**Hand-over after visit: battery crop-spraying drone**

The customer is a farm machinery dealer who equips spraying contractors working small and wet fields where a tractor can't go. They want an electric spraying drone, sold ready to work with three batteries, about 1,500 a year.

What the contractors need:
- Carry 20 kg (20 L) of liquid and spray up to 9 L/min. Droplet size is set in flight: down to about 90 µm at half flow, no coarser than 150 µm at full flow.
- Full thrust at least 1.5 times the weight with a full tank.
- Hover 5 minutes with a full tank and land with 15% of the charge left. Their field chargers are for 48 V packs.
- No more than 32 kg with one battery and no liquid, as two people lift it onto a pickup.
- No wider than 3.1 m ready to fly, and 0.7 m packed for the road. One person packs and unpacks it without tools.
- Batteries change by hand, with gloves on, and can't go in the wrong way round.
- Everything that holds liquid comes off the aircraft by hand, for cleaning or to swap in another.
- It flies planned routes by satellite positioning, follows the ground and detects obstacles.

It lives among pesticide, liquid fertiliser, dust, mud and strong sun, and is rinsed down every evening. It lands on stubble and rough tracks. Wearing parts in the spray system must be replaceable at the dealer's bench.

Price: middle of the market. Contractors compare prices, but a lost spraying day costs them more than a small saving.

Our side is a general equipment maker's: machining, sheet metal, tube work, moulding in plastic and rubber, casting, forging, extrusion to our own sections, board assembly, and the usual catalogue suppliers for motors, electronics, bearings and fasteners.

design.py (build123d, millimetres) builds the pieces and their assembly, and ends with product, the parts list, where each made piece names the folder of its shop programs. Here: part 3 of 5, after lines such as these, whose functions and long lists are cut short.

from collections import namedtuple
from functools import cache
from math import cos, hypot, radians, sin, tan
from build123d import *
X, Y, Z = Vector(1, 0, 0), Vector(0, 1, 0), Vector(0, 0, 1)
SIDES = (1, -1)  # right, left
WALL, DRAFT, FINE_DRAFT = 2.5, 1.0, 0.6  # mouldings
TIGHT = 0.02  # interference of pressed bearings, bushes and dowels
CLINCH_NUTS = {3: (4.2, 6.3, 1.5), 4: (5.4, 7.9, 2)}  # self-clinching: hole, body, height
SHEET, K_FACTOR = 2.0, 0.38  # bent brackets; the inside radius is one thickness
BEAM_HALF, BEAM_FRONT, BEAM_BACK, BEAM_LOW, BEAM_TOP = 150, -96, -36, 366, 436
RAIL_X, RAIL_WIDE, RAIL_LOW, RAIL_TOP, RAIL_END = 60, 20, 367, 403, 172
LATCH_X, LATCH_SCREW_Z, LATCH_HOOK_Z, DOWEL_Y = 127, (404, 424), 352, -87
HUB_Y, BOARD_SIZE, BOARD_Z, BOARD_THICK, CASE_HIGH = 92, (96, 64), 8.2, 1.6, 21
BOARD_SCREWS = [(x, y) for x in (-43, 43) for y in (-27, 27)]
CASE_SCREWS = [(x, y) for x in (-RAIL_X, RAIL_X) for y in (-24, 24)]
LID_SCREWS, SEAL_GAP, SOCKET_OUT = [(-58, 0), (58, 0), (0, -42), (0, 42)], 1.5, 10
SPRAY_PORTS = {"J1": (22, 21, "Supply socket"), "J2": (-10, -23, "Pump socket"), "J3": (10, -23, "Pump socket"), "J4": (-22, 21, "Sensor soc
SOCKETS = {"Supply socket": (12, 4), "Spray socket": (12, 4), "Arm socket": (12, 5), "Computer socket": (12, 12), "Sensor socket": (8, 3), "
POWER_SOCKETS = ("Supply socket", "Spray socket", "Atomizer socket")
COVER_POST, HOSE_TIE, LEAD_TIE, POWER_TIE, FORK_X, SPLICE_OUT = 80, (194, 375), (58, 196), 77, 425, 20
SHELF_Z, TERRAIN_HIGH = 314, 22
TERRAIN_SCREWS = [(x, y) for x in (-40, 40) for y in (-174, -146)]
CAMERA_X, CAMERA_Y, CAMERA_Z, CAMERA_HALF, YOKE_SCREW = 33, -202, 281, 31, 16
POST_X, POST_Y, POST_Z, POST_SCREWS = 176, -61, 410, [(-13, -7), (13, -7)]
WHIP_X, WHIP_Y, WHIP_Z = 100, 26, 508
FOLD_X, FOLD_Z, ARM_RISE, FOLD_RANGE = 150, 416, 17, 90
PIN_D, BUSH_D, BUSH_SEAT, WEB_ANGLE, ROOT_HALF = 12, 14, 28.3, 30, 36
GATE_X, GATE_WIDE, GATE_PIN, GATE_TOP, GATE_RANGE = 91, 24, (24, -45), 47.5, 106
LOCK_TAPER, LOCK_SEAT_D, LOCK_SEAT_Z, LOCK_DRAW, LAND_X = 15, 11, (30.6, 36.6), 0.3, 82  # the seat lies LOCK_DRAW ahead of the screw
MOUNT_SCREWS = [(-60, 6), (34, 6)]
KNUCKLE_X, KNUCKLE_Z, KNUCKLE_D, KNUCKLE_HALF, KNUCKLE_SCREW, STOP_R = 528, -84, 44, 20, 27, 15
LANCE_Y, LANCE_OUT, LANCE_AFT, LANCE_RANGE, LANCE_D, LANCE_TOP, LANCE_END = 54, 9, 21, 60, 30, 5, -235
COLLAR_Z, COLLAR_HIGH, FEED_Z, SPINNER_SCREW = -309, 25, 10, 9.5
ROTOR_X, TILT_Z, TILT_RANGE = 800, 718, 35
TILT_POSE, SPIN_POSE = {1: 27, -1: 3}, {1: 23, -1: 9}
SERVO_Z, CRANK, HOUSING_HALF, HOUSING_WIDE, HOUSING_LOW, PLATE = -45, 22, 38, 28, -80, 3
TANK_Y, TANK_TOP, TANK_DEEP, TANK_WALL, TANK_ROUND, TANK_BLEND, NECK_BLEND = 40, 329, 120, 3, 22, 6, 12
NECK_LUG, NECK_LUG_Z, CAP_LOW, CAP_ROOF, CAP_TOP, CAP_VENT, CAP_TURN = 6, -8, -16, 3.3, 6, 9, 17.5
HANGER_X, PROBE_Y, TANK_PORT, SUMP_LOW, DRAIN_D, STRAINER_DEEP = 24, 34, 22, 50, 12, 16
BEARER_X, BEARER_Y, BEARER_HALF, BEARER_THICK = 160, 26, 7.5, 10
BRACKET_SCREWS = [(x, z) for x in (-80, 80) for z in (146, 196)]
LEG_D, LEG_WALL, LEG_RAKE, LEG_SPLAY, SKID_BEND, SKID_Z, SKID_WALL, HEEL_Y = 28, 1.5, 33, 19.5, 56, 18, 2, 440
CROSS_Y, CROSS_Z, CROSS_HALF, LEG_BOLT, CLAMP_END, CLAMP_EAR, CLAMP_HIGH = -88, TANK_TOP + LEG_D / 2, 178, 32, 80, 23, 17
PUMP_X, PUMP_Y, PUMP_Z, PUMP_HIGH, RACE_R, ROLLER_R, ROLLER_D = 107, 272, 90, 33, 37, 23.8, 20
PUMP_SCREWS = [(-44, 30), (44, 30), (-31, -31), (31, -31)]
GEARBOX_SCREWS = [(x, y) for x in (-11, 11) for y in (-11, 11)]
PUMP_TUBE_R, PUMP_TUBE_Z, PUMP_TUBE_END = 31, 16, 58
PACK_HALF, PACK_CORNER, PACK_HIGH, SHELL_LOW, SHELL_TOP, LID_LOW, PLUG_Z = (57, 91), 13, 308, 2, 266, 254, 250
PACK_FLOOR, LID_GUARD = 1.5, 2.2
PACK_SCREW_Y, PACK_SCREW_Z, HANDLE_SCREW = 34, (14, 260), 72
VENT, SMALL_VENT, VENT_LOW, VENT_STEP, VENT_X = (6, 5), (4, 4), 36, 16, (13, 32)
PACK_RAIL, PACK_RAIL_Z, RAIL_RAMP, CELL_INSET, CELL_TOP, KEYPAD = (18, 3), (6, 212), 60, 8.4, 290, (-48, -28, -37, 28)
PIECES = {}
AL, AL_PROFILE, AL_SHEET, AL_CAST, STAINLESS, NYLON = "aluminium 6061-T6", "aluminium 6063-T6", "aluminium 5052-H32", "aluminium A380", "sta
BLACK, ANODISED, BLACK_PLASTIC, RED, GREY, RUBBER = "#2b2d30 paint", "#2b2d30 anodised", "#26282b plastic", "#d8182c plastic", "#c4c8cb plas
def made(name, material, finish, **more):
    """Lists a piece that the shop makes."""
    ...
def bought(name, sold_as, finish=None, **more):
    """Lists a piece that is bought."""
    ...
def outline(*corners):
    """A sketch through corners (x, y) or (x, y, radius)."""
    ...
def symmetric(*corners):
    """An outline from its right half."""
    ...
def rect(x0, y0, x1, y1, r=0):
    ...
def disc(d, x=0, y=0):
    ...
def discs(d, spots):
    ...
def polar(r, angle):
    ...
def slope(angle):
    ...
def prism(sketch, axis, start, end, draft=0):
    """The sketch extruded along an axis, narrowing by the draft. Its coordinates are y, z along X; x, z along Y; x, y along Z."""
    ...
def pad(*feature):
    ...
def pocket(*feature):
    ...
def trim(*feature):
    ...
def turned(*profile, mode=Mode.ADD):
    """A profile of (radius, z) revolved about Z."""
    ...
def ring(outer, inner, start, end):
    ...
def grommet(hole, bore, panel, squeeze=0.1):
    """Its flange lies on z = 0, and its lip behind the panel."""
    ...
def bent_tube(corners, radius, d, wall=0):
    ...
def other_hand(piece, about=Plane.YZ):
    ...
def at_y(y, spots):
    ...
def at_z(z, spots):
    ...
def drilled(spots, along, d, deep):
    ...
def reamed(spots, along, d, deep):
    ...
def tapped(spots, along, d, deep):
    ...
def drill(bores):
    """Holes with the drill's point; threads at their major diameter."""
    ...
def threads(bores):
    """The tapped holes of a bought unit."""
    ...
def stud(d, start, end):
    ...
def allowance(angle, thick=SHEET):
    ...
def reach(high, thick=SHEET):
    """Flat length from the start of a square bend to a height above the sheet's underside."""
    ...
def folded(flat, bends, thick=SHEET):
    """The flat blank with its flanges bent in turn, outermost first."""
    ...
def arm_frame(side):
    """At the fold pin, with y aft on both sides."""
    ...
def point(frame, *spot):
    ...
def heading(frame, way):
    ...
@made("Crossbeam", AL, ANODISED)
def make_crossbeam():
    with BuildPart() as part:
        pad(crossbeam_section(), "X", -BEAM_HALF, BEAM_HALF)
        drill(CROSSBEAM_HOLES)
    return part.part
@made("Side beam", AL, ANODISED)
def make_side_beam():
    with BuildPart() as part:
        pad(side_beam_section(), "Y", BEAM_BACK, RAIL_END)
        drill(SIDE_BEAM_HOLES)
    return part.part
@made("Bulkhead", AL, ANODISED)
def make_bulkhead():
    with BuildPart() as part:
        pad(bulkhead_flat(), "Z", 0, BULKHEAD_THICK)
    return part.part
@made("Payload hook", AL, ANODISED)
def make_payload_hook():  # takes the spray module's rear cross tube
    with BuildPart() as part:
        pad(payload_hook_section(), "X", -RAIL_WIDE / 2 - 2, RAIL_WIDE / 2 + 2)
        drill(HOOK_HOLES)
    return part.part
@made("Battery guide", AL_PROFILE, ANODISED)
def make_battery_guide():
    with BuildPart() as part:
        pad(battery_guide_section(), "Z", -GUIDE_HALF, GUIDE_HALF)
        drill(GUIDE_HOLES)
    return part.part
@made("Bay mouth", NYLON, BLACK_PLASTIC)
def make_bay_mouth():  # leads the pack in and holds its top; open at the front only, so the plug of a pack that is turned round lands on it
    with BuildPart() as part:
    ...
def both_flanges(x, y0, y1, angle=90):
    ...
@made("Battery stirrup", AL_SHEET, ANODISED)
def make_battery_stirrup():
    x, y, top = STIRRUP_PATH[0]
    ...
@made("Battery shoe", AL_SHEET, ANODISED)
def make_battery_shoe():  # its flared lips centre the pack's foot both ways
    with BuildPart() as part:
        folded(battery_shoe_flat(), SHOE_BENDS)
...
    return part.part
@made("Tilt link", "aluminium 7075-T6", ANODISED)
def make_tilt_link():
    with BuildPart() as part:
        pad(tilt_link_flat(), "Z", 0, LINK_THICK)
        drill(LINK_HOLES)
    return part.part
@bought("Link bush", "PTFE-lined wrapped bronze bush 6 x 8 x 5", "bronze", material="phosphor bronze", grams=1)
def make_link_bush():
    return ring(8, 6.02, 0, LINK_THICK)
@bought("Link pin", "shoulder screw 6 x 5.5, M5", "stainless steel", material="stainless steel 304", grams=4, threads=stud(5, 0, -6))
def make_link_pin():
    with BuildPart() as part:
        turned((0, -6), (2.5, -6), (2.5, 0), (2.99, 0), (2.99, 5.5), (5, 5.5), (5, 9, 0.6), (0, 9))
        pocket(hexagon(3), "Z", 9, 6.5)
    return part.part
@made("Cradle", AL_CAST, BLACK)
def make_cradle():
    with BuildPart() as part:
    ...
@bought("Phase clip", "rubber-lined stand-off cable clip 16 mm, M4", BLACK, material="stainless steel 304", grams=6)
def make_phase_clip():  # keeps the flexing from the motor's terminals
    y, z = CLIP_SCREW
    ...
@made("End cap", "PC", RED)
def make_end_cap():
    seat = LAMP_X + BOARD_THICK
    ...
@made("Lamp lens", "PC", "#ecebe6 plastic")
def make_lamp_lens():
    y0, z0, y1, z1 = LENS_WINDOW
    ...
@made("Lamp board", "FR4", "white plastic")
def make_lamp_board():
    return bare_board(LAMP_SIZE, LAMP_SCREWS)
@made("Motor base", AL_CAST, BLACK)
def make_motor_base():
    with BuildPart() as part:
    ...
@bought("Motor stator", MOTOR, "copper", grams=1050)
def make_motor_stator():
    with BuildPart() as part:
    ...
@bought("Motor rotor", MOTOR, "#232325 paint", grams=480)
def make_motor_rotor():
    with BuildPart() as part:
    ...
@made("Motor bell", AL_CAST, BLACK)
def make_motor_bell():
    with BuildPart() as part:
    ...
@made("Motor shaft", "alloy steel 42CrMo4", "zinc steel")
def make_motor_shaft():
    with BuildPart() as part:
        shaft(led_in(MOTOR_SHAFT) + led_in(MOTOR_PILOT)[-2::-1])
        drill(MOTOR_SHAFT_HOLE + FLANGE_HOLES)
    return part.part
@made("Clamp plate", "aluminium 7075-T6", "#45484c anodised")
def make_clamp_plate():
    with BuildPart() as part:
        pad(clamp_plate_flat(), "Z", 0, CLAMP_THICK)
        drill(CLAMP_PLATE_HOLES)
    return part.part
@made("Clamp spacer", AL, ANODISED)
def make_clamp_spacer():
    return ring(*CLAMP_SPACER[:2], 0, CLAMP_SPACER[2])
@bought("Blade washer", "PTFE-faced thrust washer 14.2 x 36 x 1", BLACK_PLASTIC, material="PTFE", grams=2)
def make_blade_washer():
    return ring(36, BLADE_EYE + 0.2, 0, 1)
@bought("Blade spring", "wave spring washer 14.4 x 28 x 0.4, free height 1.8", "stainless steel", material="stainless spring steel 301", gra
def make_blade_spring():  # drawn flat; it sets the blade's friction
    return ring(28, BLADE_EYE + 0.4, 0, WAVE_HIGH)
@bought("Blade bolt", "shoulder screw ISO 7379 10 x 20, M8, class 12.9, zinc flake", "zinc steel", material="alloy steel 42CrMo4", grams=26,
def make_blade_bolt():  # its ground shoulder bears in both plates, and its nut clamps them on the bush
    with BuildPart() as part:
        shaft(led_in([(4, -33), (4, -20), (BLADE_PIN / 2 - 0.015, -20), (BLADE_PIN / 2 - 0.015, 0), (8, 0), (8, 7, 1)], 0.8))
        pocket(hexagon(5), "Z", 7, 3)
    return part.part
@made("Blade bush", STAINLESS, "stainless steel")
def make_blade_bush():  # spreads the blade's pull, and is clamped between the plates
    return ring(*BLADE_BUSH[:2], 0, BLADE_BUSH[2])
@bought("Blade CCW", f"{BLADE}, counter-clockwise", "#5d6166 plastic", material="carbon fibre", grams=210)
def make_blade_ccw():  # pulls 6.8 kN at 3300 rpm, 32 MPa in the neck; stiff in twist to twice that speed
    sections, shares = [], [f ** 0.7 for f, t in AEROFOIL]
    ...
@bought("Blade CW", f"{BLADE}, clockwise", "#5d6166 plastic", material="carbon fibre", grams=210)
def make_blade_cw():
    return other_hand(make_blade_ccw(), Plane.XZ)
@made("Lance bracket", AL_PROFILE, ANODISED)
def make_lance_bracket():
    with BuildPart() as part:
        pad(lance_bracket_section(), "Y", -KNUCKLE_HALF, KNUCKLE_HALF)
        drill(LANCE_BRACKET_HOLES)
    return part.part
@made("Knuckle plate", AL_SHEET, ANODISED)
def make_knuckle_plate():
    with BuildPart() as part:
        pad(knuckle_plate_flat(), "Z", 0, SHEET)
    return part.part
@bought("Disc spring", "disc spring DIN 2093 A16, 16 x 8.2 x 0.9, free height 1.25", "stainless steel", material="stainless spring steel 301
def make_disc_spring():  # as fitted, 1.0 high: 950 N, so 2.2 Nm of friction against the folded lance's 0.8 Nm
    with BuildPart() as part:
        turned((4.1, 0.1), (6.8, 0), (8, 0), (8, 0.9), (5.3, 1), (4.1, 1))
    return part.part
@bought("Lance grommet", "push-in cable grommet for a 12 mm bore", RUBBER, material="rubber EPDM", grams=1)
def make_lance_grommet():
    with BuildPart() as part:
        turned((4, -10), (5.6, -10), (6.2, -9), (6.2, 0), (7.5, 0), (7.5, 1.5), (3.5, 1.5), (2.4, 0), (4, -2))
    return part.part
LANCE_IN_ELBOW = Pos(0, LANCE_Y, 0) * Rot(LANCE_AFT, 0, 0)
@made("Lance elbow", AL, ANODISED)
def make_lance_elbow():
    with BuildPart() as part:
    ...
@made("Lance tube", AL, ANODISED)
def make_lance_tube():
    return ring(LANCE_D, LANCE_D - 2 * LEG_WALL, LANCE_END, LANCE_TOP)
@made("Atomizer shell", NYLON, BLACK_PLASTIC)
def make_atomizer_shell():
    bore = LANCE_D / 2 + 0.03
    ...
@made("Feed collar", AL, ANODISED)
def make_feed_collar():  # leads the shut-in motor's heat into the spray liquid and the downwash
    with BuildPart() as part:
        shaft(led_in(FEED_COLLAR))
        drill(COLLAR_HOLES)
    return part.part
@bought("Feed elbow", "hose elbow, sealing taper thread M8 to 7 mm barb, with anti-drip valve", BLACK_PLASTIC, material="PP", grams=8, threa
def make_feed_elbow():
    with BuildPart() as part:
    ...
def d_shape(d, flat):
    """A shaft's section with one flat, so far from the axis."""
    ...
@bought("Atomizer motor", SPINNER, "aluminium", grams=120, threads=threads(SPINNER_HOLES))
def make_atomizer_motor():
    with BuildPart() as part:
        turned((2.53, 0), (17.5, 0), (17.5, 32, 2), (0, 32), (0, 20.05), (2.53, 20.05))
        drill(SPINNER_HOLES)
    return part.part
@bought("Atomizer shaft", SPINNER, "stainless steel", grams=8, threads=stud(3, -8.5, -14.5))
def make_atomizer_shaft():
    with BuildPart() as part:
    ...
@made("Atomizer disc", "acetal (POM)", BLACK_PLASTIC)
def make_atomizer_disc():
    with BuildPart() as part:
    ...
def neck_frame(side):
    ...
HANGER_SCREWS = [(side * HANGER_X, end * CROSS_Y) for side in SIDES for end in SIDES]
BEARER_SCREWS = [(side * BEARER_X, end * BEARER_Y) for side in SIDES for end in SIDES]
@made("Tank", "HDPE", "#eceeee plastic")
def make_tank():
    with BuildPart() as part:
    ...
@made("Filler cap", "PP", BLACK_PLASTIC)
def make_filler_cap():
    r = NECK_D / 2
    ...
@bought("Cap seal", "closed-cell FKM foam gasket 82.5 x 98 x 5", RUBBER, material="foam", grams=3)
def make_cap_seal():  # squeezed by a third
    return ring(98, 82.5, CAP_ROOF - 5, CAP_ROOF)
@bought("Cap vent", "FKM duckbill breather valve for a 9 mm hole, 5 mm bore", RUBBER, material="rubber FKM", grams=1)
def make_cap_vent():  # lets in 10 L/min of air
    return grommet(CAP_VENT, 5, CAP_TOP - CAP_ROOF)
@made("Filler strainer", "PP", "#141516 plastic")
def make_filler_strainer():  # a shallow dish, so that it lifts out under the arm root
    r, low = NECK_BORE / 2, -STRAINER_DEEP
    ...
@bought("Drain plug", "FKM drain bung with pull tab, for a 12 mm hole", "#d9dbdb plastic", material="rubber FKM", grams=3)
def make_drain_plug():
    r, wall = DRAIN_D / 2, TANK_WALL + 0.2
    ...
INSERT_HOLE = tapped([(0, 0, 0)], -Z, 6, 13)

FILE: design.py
@bought("Tank insert", "closed-end sealed rivet nut M6, flush head", "stainless steel", material="stainless steel 316", grams=5, threads=threads(INSERT_HOLE), set=True)
def make_tank_insert():
    with BuildPart() as part:
        pad(disc(9.04), "Z", 0, -18)
        pad(disc(13), "Z", -TANK_WALL - 0.2, -TANK_WALL - 2)  # the bulge that setting raises behind the wall
        drill(INSERT_HOLE)
    return part.part


PORT_STEM = [(8.6, -7), (8, -6), (8, 2), (15, 2)]  # its bead catches under the grommet


@bought("Tank grommet", "FKM top-hat tank grommet, 22 mm hole, 16 mm pipe", RUBBER, material="rubber FKM", grams=3)
def make_tank_grommet():  # its 3.6 mm wall is squeezed to 3
    return grommet(TANK_PORT, 15.4, TANK_WALL + 0.2, 0.3)


@bought("Suction pipe", "tank suction pipe with foot strainer and two 7 mm barbs", BLACK_PLASTIC, material="PP", grams=50)
def make_suction_pipe():
    with BuildPart() as part:
        turned((5, -270), (7.5, -270), (7.5, -245), (7, -240), (7, -12), *PORT_STEM, (15, 4), (10, 5), (10, 20, 3), (0, 20), (0, 17), (5, 17))
        pad(disc(10, 0, 12) - disc(7, 0, 12), "X", -20, 20)
        pocket(disc(7, 0, 12), "X", -20, 20)
        pocket(disc(9.8), "Z", 0, 16)
    return part.part


@bought("Level sensor", "sealed liquid level probe 3.3 V, 220 mm", BLACK_PLASTIC, material="PP", grams=60)
def make_level_sensor():
    with BuildPart() as part:
        turned((0, -222), (6, -222), (6, -12), *PORT_STEM, (15, 14, 3), (0, 14))
    return part.part


LEG_FRAME = Pos(0, CROSS_Y, CROSS_Z) * Rot(90 - LEG_RAKE, 0, 0)  # the plane of the front legs and their cross tube
LEG_AXIS = Pos(LATCH_X, -LEG_BOLT) * Rot(0, 0, LEG_SPLAY)  # in that plane, at the leg's cross bolt; the leg runs along -y
CLAMP_BOLTS, BEARER_BOLT = [(LATCH_X, 0), (LATCH_X, -LEG_BOLT)], (BEARER_X, 0)


def on_leg(across, down):
    spot = point(LEG_AXIS, across, -down, 0)
    return spot.X, spot.Y


EAR_SCREWS = [on_leg(side * CLAMP_EAR, CLAMP_END - 8) for side in SIDES]
CLAMP_GAP, EAR_HIGH = 0.2, 4.5


def leg_clamp_outline():
    return outline((82, 18, 6), (186, 18, 6), (186, -19, 6), (167, -22, 4), (*on_leg(19, CLAMP_END - 18), 10), (*on_leg(18, CLAMP_END), 5), (*on_leg(-18, CLAMP_END), 5), (*on_leg(-19, CLAMP_END - 18), 10), (82, -22, 10))

@made("Leg clamp A", NYLON, "#34373b plastic")
def make_leg_clamp_a():
    with BuildPart() as part:
        pad(leg_clamp_outline(), "Z", CLAMP_GAP, CLAMP_HIGH, 4)
        chamfer(part.edges().group_by(Axis.Z)[-1], 2)
        pad(discs(12, EAR_SCREWS), "Z", CLAMP_GAP, EAR_HIGH, 2)
        ribs = [rect(x - 1, -16, x + 1, 30) for x in (108, 146)] + [rect(60, -17, 147, -15)] + [LEG_AXIS * rect(-70, -down - 1, 70, -down + 1) for down in (14, 40, 64)]
        pocket(Sketch([Face(leg_clamp_outline().wire().offset_2d(-3.6))]) - ribs, "Z", CLAMP_GAP, LEG_D / 2 - 0.5, DRAFT)
        pocket(disc(LEG_D), "X", 70, CROSS_HALF + 1)
        with Locations(LEG_AXIS):
            pocket(disc(LEG_D), "Y", 12, -100)
        pocket(discs(5.5, [*CLAMP_BOLTS, BEARER_BOLT]), "Z", 10, CLAMP_HIGH)
        pocket(discs(4.5, EAR_SCREWS), "Z", 0, EAR_HIGH)
    return part.part


@made("Leg clamp B", NYLON, "#34373b plastic")
def make_leg_clamp_b():
    return other_hand(make_leg_clamp_a())


LEG_NORMAL = heading(LEG_FRAME, Z)
CROSS_TUBE_HOLES = (drilled([(side * HANGER_X, 0, LEG_D / 2) for side in SIDES], -Z, HANGER_SLEEVE[0] + 0.1, LEG_D)
                    + drilled([X * side * x + LEG_NORMAL * LEG_D / 2 for side in SIDES for x in (LATCH_X, BEARER_X)], -LEG_NORMAL, 5.5, LEG_D))


@made("Cross tube", AL, ANODISED)
def make_cross_tube():
    with BuildPart() as part:
        pad(disc(LEG_D) - disc(LEG_D - 2 * LEG_WALL), "X", -CROSS_HALF, CROSS_HALF)
        drill(CROSS_TUBE_HOLES)
    return part.part


@made("Hanger sleeve", AL, "aluminium")
def make_hanger_sleeve():  # keeps the tank's screws from crushing the cross tube
    return ring(*HANGER_SLEEVE[:2], 0, HANGER_SLEEVE[2])


def aft(v):
    return Vector(v.X, -v.Y, v.Z)


BEARER_END = point(LEG_FRAME, 0, 0, -CLAMP_HIGH)
BEARER_HOLES = (tapped([BEARER_END], -LEG_NORMAL, 5, 12.5) + tapped([aft(BEARER_END)], -aft(LEG_NORMAL), 5, 12.5)
                + drilled([(0, end * BEARER_Y, TANK_TOP + BEARER_THICK) for end in SIDES], -Z, 6.6, BEARER_THICK))


def tank_bearer_section():
    ends = [point(LEG_FRAME, 0, y, -CLAMP_HIGH - deep) for y, deep in ((-6, 17), (-6, 0), (8, 0))]
    return symmetric((52, TANK_TOP, 8), *[(-spot.Y, spot.Z, 1) for spot in ends], (50, TANK_TOP + BEARER_THICK))


@made("Tank bearer", AL, ANODISED)
def make_tank_bearer():  # spans from front to rear leg clamp; with both, a 3 g landing and 1 g sideways pull 130 N on a roof insert
    with BuildPart() as part:
        pad(tank_bearer_section(), "X", -BEARER_HALF, BEARER_HALF)
        drill(BEARER_HOLES)
    return part.part


LEG_PIN, LEG_DOWN = point(LEG_FRAME * LEG_AXIS, 0, 0, 0), heading(LEG_FRAME * LEG_AXIS, -Y)
LEG_TOP, SKID_CORNER = LEG_PIN - LEG_DOWN * 10, LEG_PIN + LEG_DOWN * ((SKID_Z - LEG_PIN.Z) / LEG_DOWN.Z)
SKID_HEEL = [Vector(corner.X, HEEL_Y, corner.Z) for corner in (SKID_CORNER, LEG_PIN + LEG_DOWN * 200)]  # reaches behind the folded arms' weight
SKID_PATH = [LEG_TOP, SKID_CORNER, *SKID_HEEL, aft(LEG_PIN + LEG_DOWN * 140), aft(LEG_TOP)]
SKID_HOLES = drilled([LEG_PIN + LEG_NORMAL * LEG_D / 2], -LEG_NORMAL, 5.5, LEG_D) + drilled([aft(LEG_PIN + LEG_NORMAL * LEG_D / 2)], -aft(LEG_NORMAL), 5.5, LEG_D)


@made("Skid right", AL, "#34373b anodised")
def make_skid_right():
    with BuildPart() as part:
        bent_tube(SKID_PATH, SKID_BEND, LEG_D, SKID_WALL)
        drill(SKID_HOLES)
    return part.part


@made("Skid left", AL, "#34373b anodised")
def make_skid_left():
    return other_hand(make_skid_right())


FOOT_LONG, FOOT_Y = 50, (-150, 355)


@made("Skid foot", "rubber EPDM", RUBBER)
def make_skid_foot():
    return ring(2 * SKID_Z, LEG_D, -FOOT_LONG / 2, FOOT_LONG / 2)


@bought("Locating pin", "taper-nosed locating pin 5 x 7 with M4 x 7 thread and hexagon socket", "stainless steel", material=STAINLESS, grams=2, threads=stud(4, 0, -7))
def make_locating_pin():  # the taper frees it as the platform tips
    with BuildPart() as part:
        shaft(led_in([(2, -7), (2, 0), (2.5, 0), (2.5, 1.5), (1.4, 7)], 0.4))
        pocket(hexagon(1.5), "Z", 7, 4.5)
    return part.part


KEEPER_HALF = 14
KEEPER_HOLES = tapped([point(LEG_FRAME, 0, y, CLAMP_HIGH) for x, y in CLAMP_BOLTS], LEG_NORMAL, 5, 12.5) + tapped([(0, DOWEL_Y - TANK_Y, BEAM_LOW)], -Z, 4, 8.5)


def latch_keeper_section():
    upper, lower = (point(LEG_FRAME, 0, y, CLAMP_HIGH) for y in (10, -LEG_BOLT - 8))
    front = BEAM_FRONT - TANK_Y
    return outline((upper.Y, upper.Z), (lower.Y, lower.Z, 1), (front - 3, 328, 3), (front - 3, LATCH_HOOK_Z, 1), (front - 11, LATCH_HOOK_Z, 1), (front - 13, LATCH_HOOK_Z - 2, 0.5), (front - 16, LATCH_HOOK_Z - 2, 1),
                   (front - 16, BEAM_LOW - 4, 3), (front, BEAM_LOW), (upper.Y, BEAM_LOW, 1))


@made("Latch keeper", AL, ANODISED, threads=threads(KEEPER_HOLES[:2]))
def make_latch_keeper():
    with BuildPart() as part:
        pad(latch_keeper_section(), "X", -KEEPER_HALF, KEEPER_HALF)
        drill(KEEPER_HOLES)
    return part.part


# ---------------------------------------------------------------- peristaltic pumps: the rollers close two 2 mm walls to 3.3 mm; 8 mL a turn, 5.1 L/min each at 640 rpm

TANK_BACK = TANK_Y + TANK_DEEP
PUMP_BENDS = both_flanges(PUMP_X - 2 * SHEET, PUMP_Z - 42, PUMP_Z + 40)
PUMP_BRACKET_HOLES = ([b for side in SIDES for b in drilled([(side * PUMP_X, PUMP_Z + y, PUMP_Y - TANK_BACK + x) for x, y in PUMP_SCREWS], -side * X, CLINCH_NUTS[3][0], SHEET)]
                      + drilled([(x, PUMP_Z + y, SHEET) for x, y in CASE_SCREWS], -Z, CLINCH_NUTS[4][0], SHEET))


def pump_bracket_flat():
    axis = PUMP_X - 2 * SHEET + reach(PUMP_Y - TANK_BACK)
    blank = symmetric((axis + 52, PUMP_Z - 42, 20), (axis + 52, PUMP_Z + 40, 6), (94, PUMP_Z + 40, 3), (94, 208, 8))
    ears = [hole for side in SIDES for hole in (disc(16, side * axis, PUMP_Z), disc(40, side * (axis - 72), PUMP_Z), *discs(3.4, [(side * axis + x, PUMP_Z + y) for x, y in GEARBOX_SCREWS]))]
    return blank - ears - discs(6.6, BRACKET_SCREWS) - rect(-62, 138, 62, 184, 10)


@made("Pump bracket", AL_SHEET, ANODISED)
def make_pump_bracket():
    with BuildPart() as part:
        folded(pump_bracket_flat(), PUMP_BENDS)
        drill(PUMP_BRACKET_HOLES)
    return part.part


def pump_outline(r, top, corner):
    return outline((-r, -r, r), (r, -r, r), (r, top, corner), (-r, top, corner))


def pump_notches():
    """They grip the tube's ends."""
    return [Pos(side * PUMP_TUBE_R, 0) * symmetric((5.5, PUMP_TUBE_Z - 6, 5.4), (5.9, PUMP_HIGH)) for side in SIDES]


@made("Pump housing", NYLON, BLACK_PLASTIC)
def make_pump_housing():
    with BuildPart() as part:
        pad(pump_outline(RACE_R + 4, 44, 3), "Z", PUMP_HIGH, 0, FINE_DRAFT)
        pad(discs(9, PUMP_SCREWS), "Z", PUMP_HIGH, 0, FINE_DRAFT)
        pocket(pump_outline(RACE_R + 0.2, 40.5, 1), "Z", PUMP_HIGH, 3, FINE_DRAFT)
        pocket(disc(42), "Z", 0, 3)
        pocket(discs(4, PUMP_SCREWS), "Z", PUMP_HIGH, 0, FINE_DRAFT)
        pocket(pump_notches(), "Y", 38, 46)
    return part.part


def pump_cover_flat():
    return pump_outline(RACE_R + 4, 44, 3) + discs(11, PUMP_SCREWS) - discs(3.4, PUMP_SCREWS)


@made("Pump cover", AL_SHEET, ANODISED)
def make_pump_cover():
    with BuildPart() as part:
        pad(pump_cover_flat(), "Z", 0, SHEET)
    return part.part


ROLLER_PINS = [polar(ROLLER_R, 90 + 120 * k) for k in range(3)]
CARRIER_Z = (4, 25)
CARRIER_HOLES = reamed(at_z(0, ROLLER_PINS), Z, 5 + TIGHT, PLATE + 1)


def roller_carrier_flat():
    return disc(58) - d_shape(8.1, 3.05)


@made("Roller carrier", "aluminium 7075-T6", "aluminium")
def make_roller_carrier():
    with BuildPart() as part:
        pad(roller_carrier_flat(), "Z", 0, PLATE)
        drill(CARRIER_HOLES)
    return part.part


@made("Pump roller", AL, "aluminium")
def make_pump_roller():
    return ring(*PUMP_ROLLER[:2], 0, PUMP_ROLLER[2])


NEEDLES, RACE_LONG = "sealed drawn-cup needle bearing HK0812 2RS with inner ring 5 x 8 x 18", CARRIER_Z[1] - CARRIER_Z[0] - PLATE


@bought("Roller bearing", NEEDLES, "steel", material="bearing steel 100Cr6", grams=3)
def make_roller_bearing():  # 100 N at 2200 rpm, of 2.7 kN
    return ring(12, 8.02, RACE_LONG / 2 - 6, RACE_LONG / 2 + 6)


@bought("Roller race", NEEDLES, "steel", material="bearing steel 100Cr6", grams=4)
def make_roller_race():  # spaces the carriers, which the shaft's screw clamps on it
    return ring(8, 5, 0, RACE_LONG)


@bought("Hose coupling", "dry-break quick coupling with thumb latch and two 7 mm barbs", BLACK_PLASTIC, material="PP", grams=14)
def make_hose_coupling():  # parts the spray hose from the module
    with BuildPart() as part:
        turned((3, -10), (3.8, -10), (4.1, -8), (4.1, 0), (9, 0), (9, 26, 1), (7, 26), (7, 40, 1), (3, 40))
        pad(rect(-5, 16, 5, 24, 2), "Y", 8, 12)
    return part.part


@bought("Pump tube", "peristaltic pump tube 8 x 12 with hose couplers", "#e6dcb8 plastic", material="silicone", grams=18, tube=12)
def make_pump_tube():
    r = PUMP_TUBE_R
    with BuildPart() as part:
        bent_tube([(-r, PUMP_TUBE_END, 0), (-r, -r, 0), (r, -r, 0), (r, PUMP_TUBE_END, 0)], r, 12, 2)
    return part.part


GEARMOTOR = "sealed brushless gear motor 42 mm with driver, speed, direction and tacho leads, planetary 10:1, 48 V 80 W, 640 rpm, 1.2 Nm"
PUMP_AMPS = 2.4  # from the 48 V rail, for its 80 W at the shaft
GEARMOTOR_HOLES = tapped(at_z(-SHEET, GEARBOX_SCREWS), -Z, 3, 8)


@bought("Pump motor", GEARMOTOR, BLACK, grams=340, threads=threads(GEARMOTOR_HOLES))
def make_pump_motor():
    with BuildPart() as part:
        turned((4.03, 0), (7.9, 0), (7.9, -SHEET), (21, -SHEET), (21, -32), (20, -33), (20, -76, 3), (0, -76), (0, -20.05), (4.03, -20.05))
        drill(GEARMOTOR_HOLES)
    return part.part


PUMP_SHAFT_END = CARRIER_Z[1] + PLATE
PUMP_SHAFT_HOLE = tapped([(0, 0, PUMP_SHAFT_END)], -Z, 3, 9)


@bought("Pump shaft", GEARMOTOR, "stainless steel", grams=25, threads=threads(PUMP_SHAFT_HOLE))
def make_pump_shaft():
    with BuildPart() as part:
        pad(disc(8), "Z", -20, CARRIER_Z[0])
        pad(d_shape(8, 3), "Z", CARRIER_Z[0], PUMP_SHAFT_END)
        drill(PUMP_SHAFT_HOLE)
    return part.part


# ---------------------------------------------------------------- battery pack

def pack_outline(grow, r=2):
    """The pack's eight-sided plan, grown from the shell's outside."""
    x, y, corner = PACK_HALF[0] + grow, PACK_HALF[1] + grow, PACK_CORNER + 0.586 * grow
    return symmetric((x - corner, -y, r), (x, corner - y, r), (x, y - corner, r), (x - corner, y, r))


SHELL_THICK = 1
SHELL_SETBACK = 2 * SHELL_THICK * slope(22.5)
SHELL_FIRST = PACK_HALF[0] - PACK_CORNER - SHELL_SETBACK
SHELL_SECOND = SHELL_FIRST + allowance(45, SHELL_THICK) + hypot(PACK_CORNER, PACK_CORNER) - 2 * SHELL_SETBACK
SHELL_SEAM = SHELL_SECOND + allowance(45, SHELL_THICK) + PACK_HALF[1] - PACK_CORNER - SHELL_SETBACK
SHELL_BENDS = both_flanges(SHELL_SECOND, SHELL_LOW, SHELL_TOP, 45) + both_flanges(SHELL_FIRST, SHELL_LOW, SHELL_TOP, 45)
SHELL_EDGE = SHELL_SEAM - 0.2
SHELL_VENTS = ([(side * x, VENT_LOW + VENT_STEP * k) for side in SIDES for x in VENT_X for k in (*range(8), 10, 11)]
               + [(side * (SHELL_SEAM - y), VENT_LOW + VENT_STEP * k) for side in SIDES for y in (46, 65) for k in range(12)])
SHELL_SCREWS = [(side * (SHELL_SEAM - PACK_SCREW_Y), z) for z in PACK_SCREW_Z for side in SIDES]


def pack_shell_flat():
    blank = rect(-SHELL_EDGE, SHELL_LOW, SHELL_EDGE, SHELL_TOP)
    vents = [rect(x - wide / 2, z - high / 2, x + wide / 2, z + high / 2) for x, z in SHELL_VENTS for wide, high in [SMALL_VENT if abs(x) == VENT_X[0] else VENT]]
    holes = vents + discs(3.2, SHELL_SCREWS[:2]) + discs(CLINCH_NUTS[3][0], SHELL_SCREWS[2:])
    return Face(blank.wire(), [hole.wire() for hole in holes])


@made("Pack shell", AL_SHEET, "#c9cdd0 anodised")
def make_pack_shell():
    with BuildPart() as part:
        folded(pack_shell_flat(), SHELL_BENDS, SHELL_THICK)
    return part.part


@made("Pack rail", AL_PROFILE, "#c9cdd0 anodised")
def make_pack_rail():  # its foot is a ramp for the bay's bolt, its top the catch
    (wide, thick), (low, top) = PACK_RAIL, PACK_RAIL_Z
    with BuildPart() as part:
        pad(outline(*[(side * thick / 2, low + side * thick / 2 * slope(RAIL_RAMP)) for side in SIDES], (-thick / 2, top), (thick / 2, top)), "X", -wide / 2, wide / 2)
    return part.part


PACK_BASE_TOP, BASE_HOLE_END = 20, 50


def cell_ribs(inset, wall):
    """Ribs that reach in from a wall to locate the cell module"""
    x, y = PACK_HALF
    return [rib for side in SIDES for end in SIDES for rib in (rect(side * (x - inset), end * 60 - 1, side * (x + wall), end * 60 + 1), rect(side * 24 - 1, end * (y - inset), side * 24 + 1, end * (y + wall)))]


@made("Pack base", "PC-ABS V0", GREY)
def make_pack_base():
    with BuildPart() as part:
        pad(pack_outline(-SHELL_THICK), "Z", PACK_BASE_TOP, PACK_FLOOR, FINE_DRAFT)
        pocket(pack_outline(-SHELL_THICK - 3.5), "Z", PACK_BASE_TOP, PACK_FLOOR + 3, FINE_DRAFT)
        pad(cell_ribs(CELL_INSET, -3.5), "Z", PACK_FLOOR + 3, PACK_BASE_TOP - 2, FINE_DRAFT)
        for side in SIDES:  # blind bosses keep the screws' tips from the cells
            pad([rect(side * 49, end * PACK_SCREW_Y - 2.7, side * 54, end * PACK_SCREW_Y + 2.7, 1) for end in SIDES], "Z", PACK_FLOOR + 3, PACK_BASE_TOP - 2, FINE_DRAFT)
            pocket(discs(2.3, [(end * PACK_SCREW_Y, PACK_SCREW_Z[0]) for end in SIDES]), "X", side * BASE_HOLE_END, side * 70)
    return part.part


HANDLE_SCREWS = [(0, side * HANDLE_SCREW) for side in SIDES]


def plug_notch():
    return symmetric((22, LID_LOW), (21, 287, 2))


def keypad_window():
    return prism(Face(rect(*KEYPAD, 3).wire().offset_2d(0.2)), "Z", PACK_HIGH - WALL, PACK_HIGH)


@made("Pack lid", "PC-ABS V0", GREY)
def make_pack_lid():
    with BuildPart() as part:
        pad(pack_outline(WALL + 0.15, 4), "Z", LID_LOW, PACK_HIGH, FINE_DRAFT)
        fillet(part.edges().group_by(Axis.Z)[-1], 2)
        pocket(pack_outline(0.15), "Z", LID_LOW, PACK_HIGH - WALL, FINE_DRAFT)
        pad(rect(-34.5, -47.5, 34.5, 47.5, 12.5), "Z", PACK_HIGH - 1, PACK_HIGH - 10 - WALL, 10)
        pocket(rect(-32, -45, 32, 45, 10), "Z", PACK_HIGH, PACK_HIGH - 10, 10)  # room for the fingers
        pad(discs(9, HANDLE_SCREWS), "Z", PACK_HIGH - WALL, PACK_HIGH - 13, DRAFT)
        pocket(discs(3.3, HANDLE_SCREWS), "Z", PACK_HIGH, PACK_HIGH - 11)
        pad(cell_ribs(CELL_INSET + 8, 1), "Z", PACK_HIGH - WALL, CELL_TOP - 14, FINE_DRAFT)
        pocket(pack_outline(0.2 - CELL_INSET), "Z", CELL_TOP - 14, CELL_TOP, FINE_DRAFT)
        add(keypad_window(), mode=Mode.SUBTRACT)
        pocket(plug_notch(), "X", -50, -70)
        pocket(discs(3.2, [(side * PACK_SCREW_Y, PACK_SCREW_Z[1]) for side in SIDES]), "X", -70, 70)
    return part.part


HANDLE_ARCH = [(84, 0), (60, 0, 14), (34, 18, 40)]  # y, z of the underside
HANDLE_THICK = 4


@made("Pack handle", NYLON, BLACK_PLASTIC)
def make_pack_handle():
    with BuildPart() as part:
        pad(symmetric(*HANDLE_ARCH[::-1], *[(y, z + HANDLE_THICK, *r) for y, z, *r in HANDLE_ARCH]), "X", -20, 20)
        trim(rect(-15, -82, 15, 82, 6), "Z", 0, 30, 2)
        pocket(discs(4.5, HANDLE_SCREWS), "Z", 0, HANDLE_THICK)
    return part.part


@made("Corner guard", "rubber EPDM", RUBBER)
def make_corner_guard():
    """About the corner that the pack's sides would make; its flap lies on z = 0."""
    wing, cut = 25, PACK_CORNER + 0.7
    with BuildPart() as part:
        pad(outline((WALL, -wing, 1), (WALL, 1 - cut, 5), (1 - cut, WALL, 5), (-wing, WALL, 1), (-wing, -12, 4), (-12, -wing, 4)), "Z", -30, PACK_FLOOR)
        pocket(outline((0, -40), (0, -cut), (-cut, 0), (-40, 0), (-40, -40)), "Z", -30, 0)
    return part.part


@bought("Cell module", "lithium-polymer battery module 13S 48.1 V 20 Ah, sealed to IP67 with pressure relief valve, with management board, protection, thermistor, precharge, power button, charge lamps and blade plug with CAN contacts", "#202226 plastic", grams=5900)
def make_cell_module():
    middle = (KEYPAD[0] + KEYPAD[2]) / 2
    with BuildPart() as part:
        pad(rect(-79, -26, -60.5, 26, 4), "Z", PLUG_Z, CELL_TOP)
        chamfer(part.edges().group_by(Axis.Z)[-1], 3)
        pad(rect(-20, 268, 20, 286, 2), "X", -61, CELL_INSET - PACK_HALF[0])
        pad(pack_outline(-CELL_INSET), "Z", PACK_FLOOR + 3, CELL_TOP)
        pad(rect(*KEYPAD, 3), "Z", CELL_TOP, PACK_HIGH + 0.5)
        pad([disc(9, middle, -18), *discs(3, [(middle, y) for y in range(-3, 22, 8)])], "Z", PACK_HIGH + 0.5, PACK_HIGH + 1.3)  # power button and charge lamps
        pocket([rect(-75.7, y - 1.7, -64.3, y + 1.7) for y in BLADES_AT], "Z", PLUG_Z, PLUG_Z + BLADE_DEEP)  # the sprung contacts in them float 0.7 each way, more than the pack can move in its bay
        pocket([rect(-77.6, y - 3.6, -62.4, y + 3.6) for y in BLADES_AT], "Z", PLUG_Z, PLUG_Z + 3, 38)  # their lead-ins
    return part.part


# ---------------------------------------------------------------- standard parts

CAP_HEADS = {3: (5.5, 2.5), 4: (7, 3), 5: (8.5, 4), 6: (10, 5), 8: (13, 6)}  # ISO 4762: head, key
BUTTON_HEADS = {3: (5.7, 2), 4: (7.6, 2.5), 5: (9.5, 3), 6: (10.5, 4), 8: (14, 5)}  # ISO 7380: head, key
PAN_HEADS = {2.9: (5.5, 2.4), 4.2: (8, 3.5)}  # head, height
LOCK_NUTS = {3: (5.5, 2.4, 4), 4: (7, 3.2, 5), 5: (8, 4.7, 6.2), 8: (13, 6.8, 9.2)}  # ISO 10511: across flats, hexagon, height
THIN_NUTS = {6: (10, 3.2)}  # ISO 4035: across flats, height
WASHERS = {4: (4.3, 9, 0.8), 6: (6.4, 12, 1.6), 8: (8.4, 16, 1.6)}  # ISO 7089
WIDE_WASHERS = {3: (3.2, 9, 0.8), 6: (6.4, 18, 1.6)}  # ISO 7093
BEARINGS = {6902: (15, 19.2, 19.7, 28, 7), 6202: (15, 21.4, 22.2, 35, 11)}  # bore, inner ring, outer ring's bore, outside, width


def make_cap_screw(d, long):
    head, key = CAP_HEADS[d]
    with BuildPart() as part:
        shaft(led_in([(d / 2, -long), (d / 2, 0), (head / 2, 0), (head / 2, 0.9 * d), (0.45 * head, d)], 0.1 * d))
        pocket(hexagon(key), "Z", d, 0.45 * d)
    return part.part


def make_button_screw(d, long):
    head, key = BUTTON_HEADS[d]
    with BuildPart() as part:
        shaft(led_in([(d / 2, -long), (d / 2, 0), (head / 2, 0), (head / 2, 0.08 * d), (0.45 * head, 0.22 * d), (0.22 * head, 0.55 * d)], 0.1 * d))
        pocket(hexagon(key), "Z", 0.55 * d, 0.2 * d)
    return part.part


def make_countersunk_screw(d, long):
    with BuildPart() as part:
        shaft(led_in([(d / 2, -long), (d / 2, -0.62 * d), (1.12 * d, 0)], 0.1 * d))
        pocket(hexagon(BUTTON_HEADS[d][1]), "Z", 0, -0.4 * d)
    return part.part


def make_tapping_screw(d, long):
    head, high = PAN_HEADS[d]
    with BuildPart() as part:
        shaft([(0.1 * d, -long), (d / 2, 0.8 * d - long), (d / 2, 0), (head / 2, 0), (head / 2, 0.58 * high), (0.33 * head, high)])
        pocket(rect(-0.45 * d, -0.3, 0.45 * d, 0.3) + rect(-0.3, -0.45 * d, 0.3, 0.45 * d), "Z", high, high / 2)
    return part.part


def make_set_screw(d, long):
    with BuildPart() as part:
        shaft(led_in([(d / 2, -long), (d / 2, 0)], 0.6))
        pocket(hexagon(d / 2), "Z", 0, -d / 2)
    return part.part


def make_lock_nut(d):
    across, body, high = LOCK_NUTS[d]
    with BuildPart() as part:
        pad(hexagon(across), "Z", 0, body)
        pad(disc(0.94 * across), "Z", body, high, 18)
        pocket(disc(d), "Z", 0, high)
    return part.part


def make_thin_nut(d):
    with BuildPart() as part:
        pad(hexagon(THIN_NUTS[d][0]) - disc(d), "Z", 0, THIN_NUTS[d][1])
    return part.part


def make_washer(d):
    return ring(WASHERS[d][1], WASHERS[d][0], 0, WASHERS[d][2])


def make_friction_washer(d):
    return make_washer(d)


def make_clinch_nut(d):
    shank, body, high = CLINCH_NUTS[d]
    with BuildPart() as part:
        turned((d / 2, -0.9), (shank / 2, -0.9), (shank / 2, 0), (body / 2, 0), (body / 2, high), (d / 2, high))
    return part.part


def make_wide_washer(d):
    return ring(WIDE_WASHERS[d][1], WIDE_WASHERS[d][0], 0, WIDE_WASHERS[d][2])


def make_dowel(d, long):
    with BuildPart() as part:
        pad(disc(d), "Z", 0, long)
        chamfer(part.edges().filter_by(GeomType.CIRCLE), 0.3)
    return part.part


def pillar_hole(d, long):
    return tapped([(0, 0, long)], -Z, d, 10)


def make_pillar(d, long):
    with BuildPart() as part:
        pad(hexagon(CAP_HEADS[d][0]), "Z", 0, long)
        pad(disc(d), "Z", 0, -10)
        drill(pillar_hole(d, long))
    return part.part


def make_inner_ring(number, corner=0):
    bore, outer, *_, wide = BEARINGS[number]
    with BuildPart() as part:
        turned((bore / 2, 0, corner), (outer / 2, 0), (outer / 2, wide), (bore / 2, wide, corner))
    return part.part


def make_outer_ring(number):
    return ring(BEARINGS[number][3], BEARINGS[number][2], 0, BEARINGS[number][4])


def make_stud(d, long):
    with BuildPart() as part:
        pad(disc(d), "Z", 0, -long)
    return part.part


STANDARDS = {"Cap screw": "ISO4762", "Button screw": "ISO7380", "Countersunk screw": "ISO10642", "Tapping screw": "TAPPING", "Set screw": "ISO4026", "Stud": "ROD", "Lock nut": "ISO10511",
             "Thin nut": "ISO4035", "Clinch nut": "CLINCH", "Washer": "ISO7089", "Friction washer": "NYLON", "Wide washer": "wide steel washer", "Dowel": "ISO2338",
             "Pillar": "aluminium hexagon pillar, male and female,", "Inner ring": "BEARING", "Outer ring": "BEARING"}


# ---------------------------------------------------------------- where each copy sits, and the order of assembly

HAND, MODULE = {1: "right", -1: "left"}, "spray module"
PLACES, BODIES, JOINS, JOINTS, LOOPS, STOPS, FOLLOWERS, DRIVES, BESIDE = {}, {MODULE: [], "frame": []}, [], [], [], [], [], [], []
PORTS = {}  # where the harnesses plug into the hubs
HOME, ALONG_X = Location(), Plane.YZ.location
TANK = Pos(0, TANK_Y, 0)
HUB = Pos(0, HUB_Y, RAIL_TOP)
PUMP_BRACKET = Plane((0, TANK_BACK, 0), x_dir=-X, z_dir=Y).location
SPRAY_HUB = PUMP_BRACKET * Pos(0, PUMP_Z, SHEET)


def facing(spot, out):
    return Plane(spot, z_dir=out).location


def turn_to(side):
    """The left arm is the right one turned half round."""
    return Rot(0, 0, 90 - 90 * side)


def head_frame(side):
    return turn_to(side) * Pos(ROTOR_X, 0, TILT_Z)


def tilt_frame(side):
    return head_frame(side) * Rot(side * TILT_POSE[side], 0, 0)


def knuckle_frame(side):
    return arm_frame(side) * Pos(side * KNUCKLE_X, 0, KNUCKLE_Z)


def elbow_frame(side):
    return knuckle_frame(side) * Rot(0, side * (ARM_RISE - LANCE_OUT), 0)


def collar_frame(side):
    return elbow_frame(side) * LANCE_IN_ELBOW * Pos(0, 0, COLLAR_Z) * turn_to(-side)


def pump_frame(side):
    return Pos(side * PUMP_X, PUMP_Y, PUMP_Z) * turn_to(side) * ALONG_X


def pump_port(side, way):
    """Both pumps suck at the front (-1) and deliver at the rear (1)."""
    return point(pump_frame(side), way * side * PUMP_TUBE_R, PUMP_TUBE_END, PUMP_TUBE_Z)


def latest(name):
    return f"{name}-{len(PLACES[name])}"

class Bench:
    """Steps of assembly that are done in one place."""

    def __init__(self, name, body="frame"):
        self.name, self.body, self.steps, self.copies = name, body, [], []

    def place(self, name, place, body=None, **joins):
        if name not in PIECES:
            kind, size = name.rsplit(" ", 1)
            PIECES[name] = {"bought": f"{STANDARDS[kind]} {size}", "finish": BLACK_PLASTIC if kind == "Friction washer" else "stainless steel"}
            if kind == "Pillar":
                d, long = map(int, size[1:].split("x"))
                PIECES[name].update(material=AL, finish="aluminium", threads=threads(pillar_hole(d, long)) + stud(d, 0, -10))
        PLACES.setdefault(name, []).append(place)
        copy = latest(name)
        BODIES.setdefault(body or self.body, []).append(copy)
        JOINS.extend([copy, other, how] for how, others in joins.items() for other in ([others] if isinstance(others, str) else others))
        self.copies.append(copy)
        return copy

    def step(self, copies, way, travel):
        self.steps.append({"put": copies, **({"from": way, "travel": travel} if self.steps else {})})

    def fit(self, name, place=HOME, way=Z, travel=60, body=None, **joins):
        """One copy, which comes from way in its own coordinates."""
        copy = self.place(name, place, body, **joins)
        self.step([copy], heading(place, way), travel)
        return copy

    def fasten(self, name, frame, spots, out, body=None, travel=None, **joins):
        """Like fasteners at several spots, their z pointing out."""
        copies = [self.place(name, frame * facing(spot, out), body, **joins) for spot in spots]
        size = name.split()[-1]
        self.step(copies, heading(frame, out), travel or (float(size.split("x")[1]) + 2 if "x" in size else 12))
        return copies

    def unit(self, fixed, moving, place, way, travel, bodies, turn=0, fixed_joins={}, moving_joins={}):
        """The two parts of a bought unit."""
        copies = [self.place(fixed, place, bodies[0], **fixed_joins), self.place(moving, place * Rot(0, 0, turn), bodies[1], **moving_joins)]
        self.step(copies, heading(place, way), travel)
        return copies

    def take(self, bench, way, travel):
        self.steps.append({"group": bench.name, "steps": bench.steps})
        self.step([f"@{bench.name}"], way, travel)
        self.copies += bench.copies


def hinge(name, on, moves, frame, axis, span=None, **more):
    JOINTS.append({"name": name, "type": "hinge", "on": on, "moves": moves, "at": frame.position, "axis": heading(frame, axis), **({"range": span} if span else {}), **more})


def build_hub(name, frame, board, lid, ports, body="frame"):
    bench, rim = Bench(name, body), frame * Pos(0, 0, CASE_HIGH)
    card = bench.fit(board, frame * Pos(0, 0, BOARD_Z))
    for port, (x, y, socket) in ports.items():
        kind = "M12 power" if socket in POWER_SOCKETS else "M{} {}".format(*SOCKETS[socket])
        PORTS[name, port] = end(bench.fit(socket, rim * Pos(x, y, 0), solder=card), kind, point(rim, x, y, WALL + SOCKET_OUT), heading(frame, Z))
    bench.fit("Hub case", frame, -Z)
    bench.fasten("Tapping screw 2.9x8", frame, at_z(BOARD_Z + BOARD_THICK, BOARD_SCREWS), Z, travel=25)
    top = Bench(f"{name} lid", body)
    cover = top.fit(lid, rim)
    top.fit("Hub seal", rim, -Z, 20, press=cover)
    bench.take(top, heading(frame, Z), 60)
    bench.fasten("Tapping screw 2.9x9.5", rim, at_z(WALL, LID_SCREWS), Z)
    for x, y, socket in ports.values():
        bench.fit(f"Socket nut M{SOCKETS[socket][0]}", rim * Pos(x, y, WALL), travel=15)
    return bench


def build_pumps():
    bench = Bench("pump module", MODULE)
    bracket = bench.fit("Pump bracket", PUMP_BRACKET)
    bench.fasten("Clinch nut M4", SPRAY_HUB, at_z(-SHEET, CASE_SCREWS), -Z, press=bracket)
    for side in SIDES:
        bench.fasten("Clinch nut M3", pump_frame(side), at_z(-SHEET, PUMP_SCREWS), -Z, press=bracket)
    bench.fit("Tie mount", PUMP_BRACKET * Pos(-LEAD_TIE[0], LEAD_TIE[1], SHEET) * Rot(0, 0, 90), travel=180, glue=bracket)
    bench.take(build_hub("spray hub", SPRAY_HUB, "Spray board", "Spray hub lid", SPRAY_PORTS, MODULE), Y, 180)
    bench.fasten("Button screw M4x8", SPRAY_HUB, at_z(3, CASE_SCREWS), Z)
    for side in SIDES:
        frame, rotor = pump_frame(side), f"{HAND[side]} pump rotor"
        motor = bench.unit("Pump motor", "Pump shaft", frame, -Z, 32, (MODULE, rotor))
        bench.steps[-1] = {"put": motor, "path": [heading(frame, -Z) * 32, Y * 90]}
        bench.fasten("Button screw M3x8", frame, at_z(0, GEARBOX_SCREWS), Z)
        housing = bench.fit("Pump housing", frame)
        bench.fit("Roller carrier", frame * Pos(0, 0, CARRIER_Z[0]), body=rotor)
        for k, pin in enumerate(ROLLER_PINS, 1):
            place, roller = frame * Pos(*pin, CARRIER_Z[0] + PLATE), f"{HAND[side]} roller {k}"
            cartridge = Bench(roller, roller)
            tyre = cartridge.fit("Pump roller", place * Pos(0, 0, 0.2))
            cup, race = cartridge.unit("Roller bearing", "Roller race", place, Z, 25, (roller, rotor), fixed_joins={"press": tyre})
            cartridge.fasten("Dowel 5x24", place, [(0, 0, -PLATE)], Z, rotor, press=race)
            bench.take(cartridge, heading(frame, Z), 60)
            hinge(roller, rotor, roller, place, Z)
        bench.fit("Roller carrier", frame * Pos(0, 0, CARRIER_Z[1]), body=rotor)
        bench.fasten("Wide washer M3", frame, [(0, 0, PUMP_SHAFT_END)], Z, rotor)
        bench.fasten("Button screw M3x8", frame, [(0, 0, PUMP_SHAFT_END + 0.8)], Z, rotor, 20)
        tube = bench.place("Pump tube", frame * Pos(0, 0, PUMP_TUBE_Z), clamp=housing)
        bench.steps.append({"put": [tube], "in_place": "threaded"})  # the rollers draw it in as the rotor is turned
        bench.fit("Hose coupling", Pos(pump_port(side, 1)), press=tube)
        bench.fit("Pump cover", frame * Pos(0, 0, PUMP_HIGH))
        bench.fasten("Cap screw M3x40", frame, at_z(PUMP_HIGH + SHEET, PUMP_SCREWS), Z)
        hinge(f"{HAND[side]} pump", MODULE, rotor, frame, side * Z)  # the left motor runs in reverse: the spray board grounds its direction wire
        JOINTS.insert(0, JOINTS.pop())
        DRIVES.append({"joint": f"{HAND[side]} pump", "by": motor, "rated": 1.2, "peak": 2.5, "speed": 3840})
    return bench


def build_cap(name, frame, **joins):
    bench = Bench(name, MODULE)
    cap = bench.fit("Filler cap", frame, **joins)
    bench.fit("Cap seal", frame, -Z, 30, press=cap)
    bench.fit("Cap vent", frame * Pos(0, 0, CAP_TOP), travel=20, press=cap)
    return bench


def build_spray_module(bench):
    tank = bench.fit("Tank", TANK)
    bench.fasten("Tank insert", TANK, at_z(TANK_TOP, HANGER_SCREWS + BEARER_SCREWS), Z, travel=25, crimp=tank)
    bench.fasten("Drain plug", TANK, [(0, 0, SUMP_LOW)], -Z, press=tank)
    bench.fasten("Tank insert", TANK, at_y(TANK_DEEP, BRACKET_SCREWS), Y, travel=25, crimp=tank)
    for name, y in (("Suction pipe", 0), ("Level sensor", PROBE_Y)):
        seal = bench.fit("Tank grommet", TANK * Pos(0, y, TANK_TOP), travel=20, press=tank)
        bench.fit(name, TANK * Pos(0, y, TANK_TOP), travel=290, press=seal)
    bench.fit("Filler strainer", TANK * neck_frame(1), rests=tank)
    bench.take(build_cap("left cap", TANK * neck_frame(-1), snap=tank), heading(neck_frame(-1), Z), 30)  # it turns on over a detent and comes off by hand
    bench.steps[-1]["turn"] = {"at": (TANK * neck_frame(-1)).position, "axis": heading(neck_frame(-1), Z), "angle": CAP_TURN}
    bearers = {side: bench.fit("Tank bearer", TANK * Pos(side * BEARER_X, 0, 0)) for side in SIDES}
    for end in SIDES:
        bench.fit("Cross tube", TANK * turn_to(end) * Pos(0, CROSS_Y, CROSS_Z))
    bench.fasten("Hanger sleeve", TANK, at_z(TANK_TOP, HANGER_SCREWS), Z, travel=40)
    bench.fasten("Wide washer M6", TANK, at_z(TANK_TOP + LEG_D, HANGER_SCREWS), Z)
    bench.fasten("Button screw M6x40", TANK, at_z(TANK_TOP + LEG_D + 1.6, HANGER_SCREWS), Z)
    for side in SIDES:
        skid = Bench(f"{HAND[side]} skid", MODULE)
        tube = skid.fit(f"Skid {HAND[side]}", TANK)
        for y in FOOT_Y:
            foot = skid.place("Skid foot", TANK * facing((side * SKID_CORNER.X, y, SKID_Z), Y), glue=tube)
            skid.steps.append({"put": [foot], "along": tube})
        bench.take(skid, side * X, 260)
    for end in SIDES:
        frame = TANK * turn_to(end) * LEG_FRAME
        for side, inner, outer in ((1, "Leg clamp B", "Leg clamp A"), (-1, "Leg clamp A", "Leg clamp B")):
            half = bench.place(inner, frame * Rot(0, 180, 0))
            bench.steps.append({"put": [half], "path": [heading(frame, -Z) * 14.2, heading(frame, Y) * 125], "aside": {bearers[side * end]: -X * side * end * 96}})  # the loose bearer is slid inboard meanwhile
            bench.fit(outer, frame)
            ears = [(side * x, y) for x, y in EAR_SCREWS]
            bench.fasten("Button screw M4x16", frame, at_z(EAR_HIGH, ears), Z)
            nuts = bench.fasten("Lock nut M4", frame, at_z(-EAR_HIGH, ears), -Z)
            bench.steps[-1] = {"put": nuts, "path": [heading(frame, -Z) * 8, heading(frame * Rot(0, 0, side * LEG_SPLAY), -Y) * 16, heading(frame, Z) * 150]}
    for end in SIDES:
        frame = TANK * turn_to(end) * LEG_FRAME
        for side in SIDES:
            bolts = [(side * x, y) for x, y in CLAMP_BOLTS]
            if end == 1:
                keeper = Bench(f"{HAND[side]} keeper", MODULE)
                block = keeper.fit("Latch keeper", TANK * Pos(side * LATCH_X, 0, 0))
                keeper.fasten("Stud M5x55", frame, at_z(-CLAMP_HIGH - 10, bolts), -Z)
                keeper.fasten("Locating pin", HOME, [(side * LATCH_X, DOWEL_Y, BEAM_LOW)], Z)
                bench.take(keeper, LEG_NORMAL, 60)
            else:
                bench.fasten("Cap screw M5x45", frame, at_z(CLAMP_HIGH, bolts), Z)
            nuts = bench.fasten("Lock nut M5", frame, at_z(-CLAMP_HIGH, bolts), -Z)
            bench.steps[-1] = {"put": nuts, "path": [heading(frame, -Z) * 11.5, heading(frame, Y) * 120]}
        bench.fasten("Button screw M5x45", frame, [(side * BEARER_X, 0, CLAMP_HIGH) for side in SIDES], Z)
    bench.fasten("Button screw M6x20", TANK, at_z(TANK_TOP + BEARER_THICK, BEARER_SCREWS), Z)
    bench.take(build_pumps(), Y, 260)
    bench.fasten("Button screw M6x12", HOME, at_y(TANK_BACK + SHEET, BRACKET_SCREWS), Y)


def build_nose():
    bench = Bench("nose")
    bench.fit("Nose bracket", Plane.XZ.offset(-BEAM_FRONT).location)
    bench.fit("Terrain sensor", way=-Z)
    bench.fasten("Button screw M4x8", HOME, at_z(SHELF_Z + SHEET, TERRAIN_SCREWS), Z)
    bench.fit("Camera yoke", Pos(CAMERA_X, 0, TERRAIN_LOW - SHEET), -Z)
    bench.fasten("Button screw M4x8", HOME, at_z(TERRAIN_LOW - SHEET, YOKE_SCREWS), -Z)
    camera = Pos(CAMERA_X, CAMERA_Y, CAMERA_Z)
    bench.fit("Pilot camera", camera, -Y)
    for side in SIDES:
        bench.fasten("Button screw M3x8", camera, [(side * (CAMERA_HALF + SHEET), 0, 0)], side * X)
    return bench


def build_root(side):
    bench, frame = Bench(f"{HAND[side]} root"), arm_frame(side)
    root = bench.fit(f"Arm root {HAND[side]}", frame)
    bench.fit("Lock seat", frame * Pos(side * GATE_X, -LOCK_DRAW, 0), travel=20, press=root)
    bench.fit(f"Aerial mount {HAND[side]}", frame)
    bench.fasten("Button screw M4x8", frame, [(side * x, y, ROOT_HALF + 3.7) for x, y in MOUNT_SCREWS], Z)
    whip = Pos(side * WHIP_X, WHIP_Y, WHIP_Z - 0.07)
    bench.fit("Whip aerial", whip)
    nut = bench.place("Thin nut M6", whip * facing((0, 0, -WALL - 0.07), -Z))
    bench.steps.append({"put": [nut], "path": [-Z * 6.5, Y * 30]})
    post, frame = Bench(f"{HAND[side]} antenna post"), Pos(side * POST_X, POST_Y, POST_Z)
    foot = post.fit("Antenna foot", frame)
    post.fit("RTK antenna", frame * Pos(0, 0, POST_FOOT), glue=foot)
    post.fit("Antenna cap", frame * Pos(0, 0, POST_FOOT - 6), travel=80, glue=foot)
    bench.take(post, -Y, 40)
    bench.fasten("Button screw M4x10", frame, at_y(POST_TAB - 3.95, POST_SCREWS), -Y)
    return bench
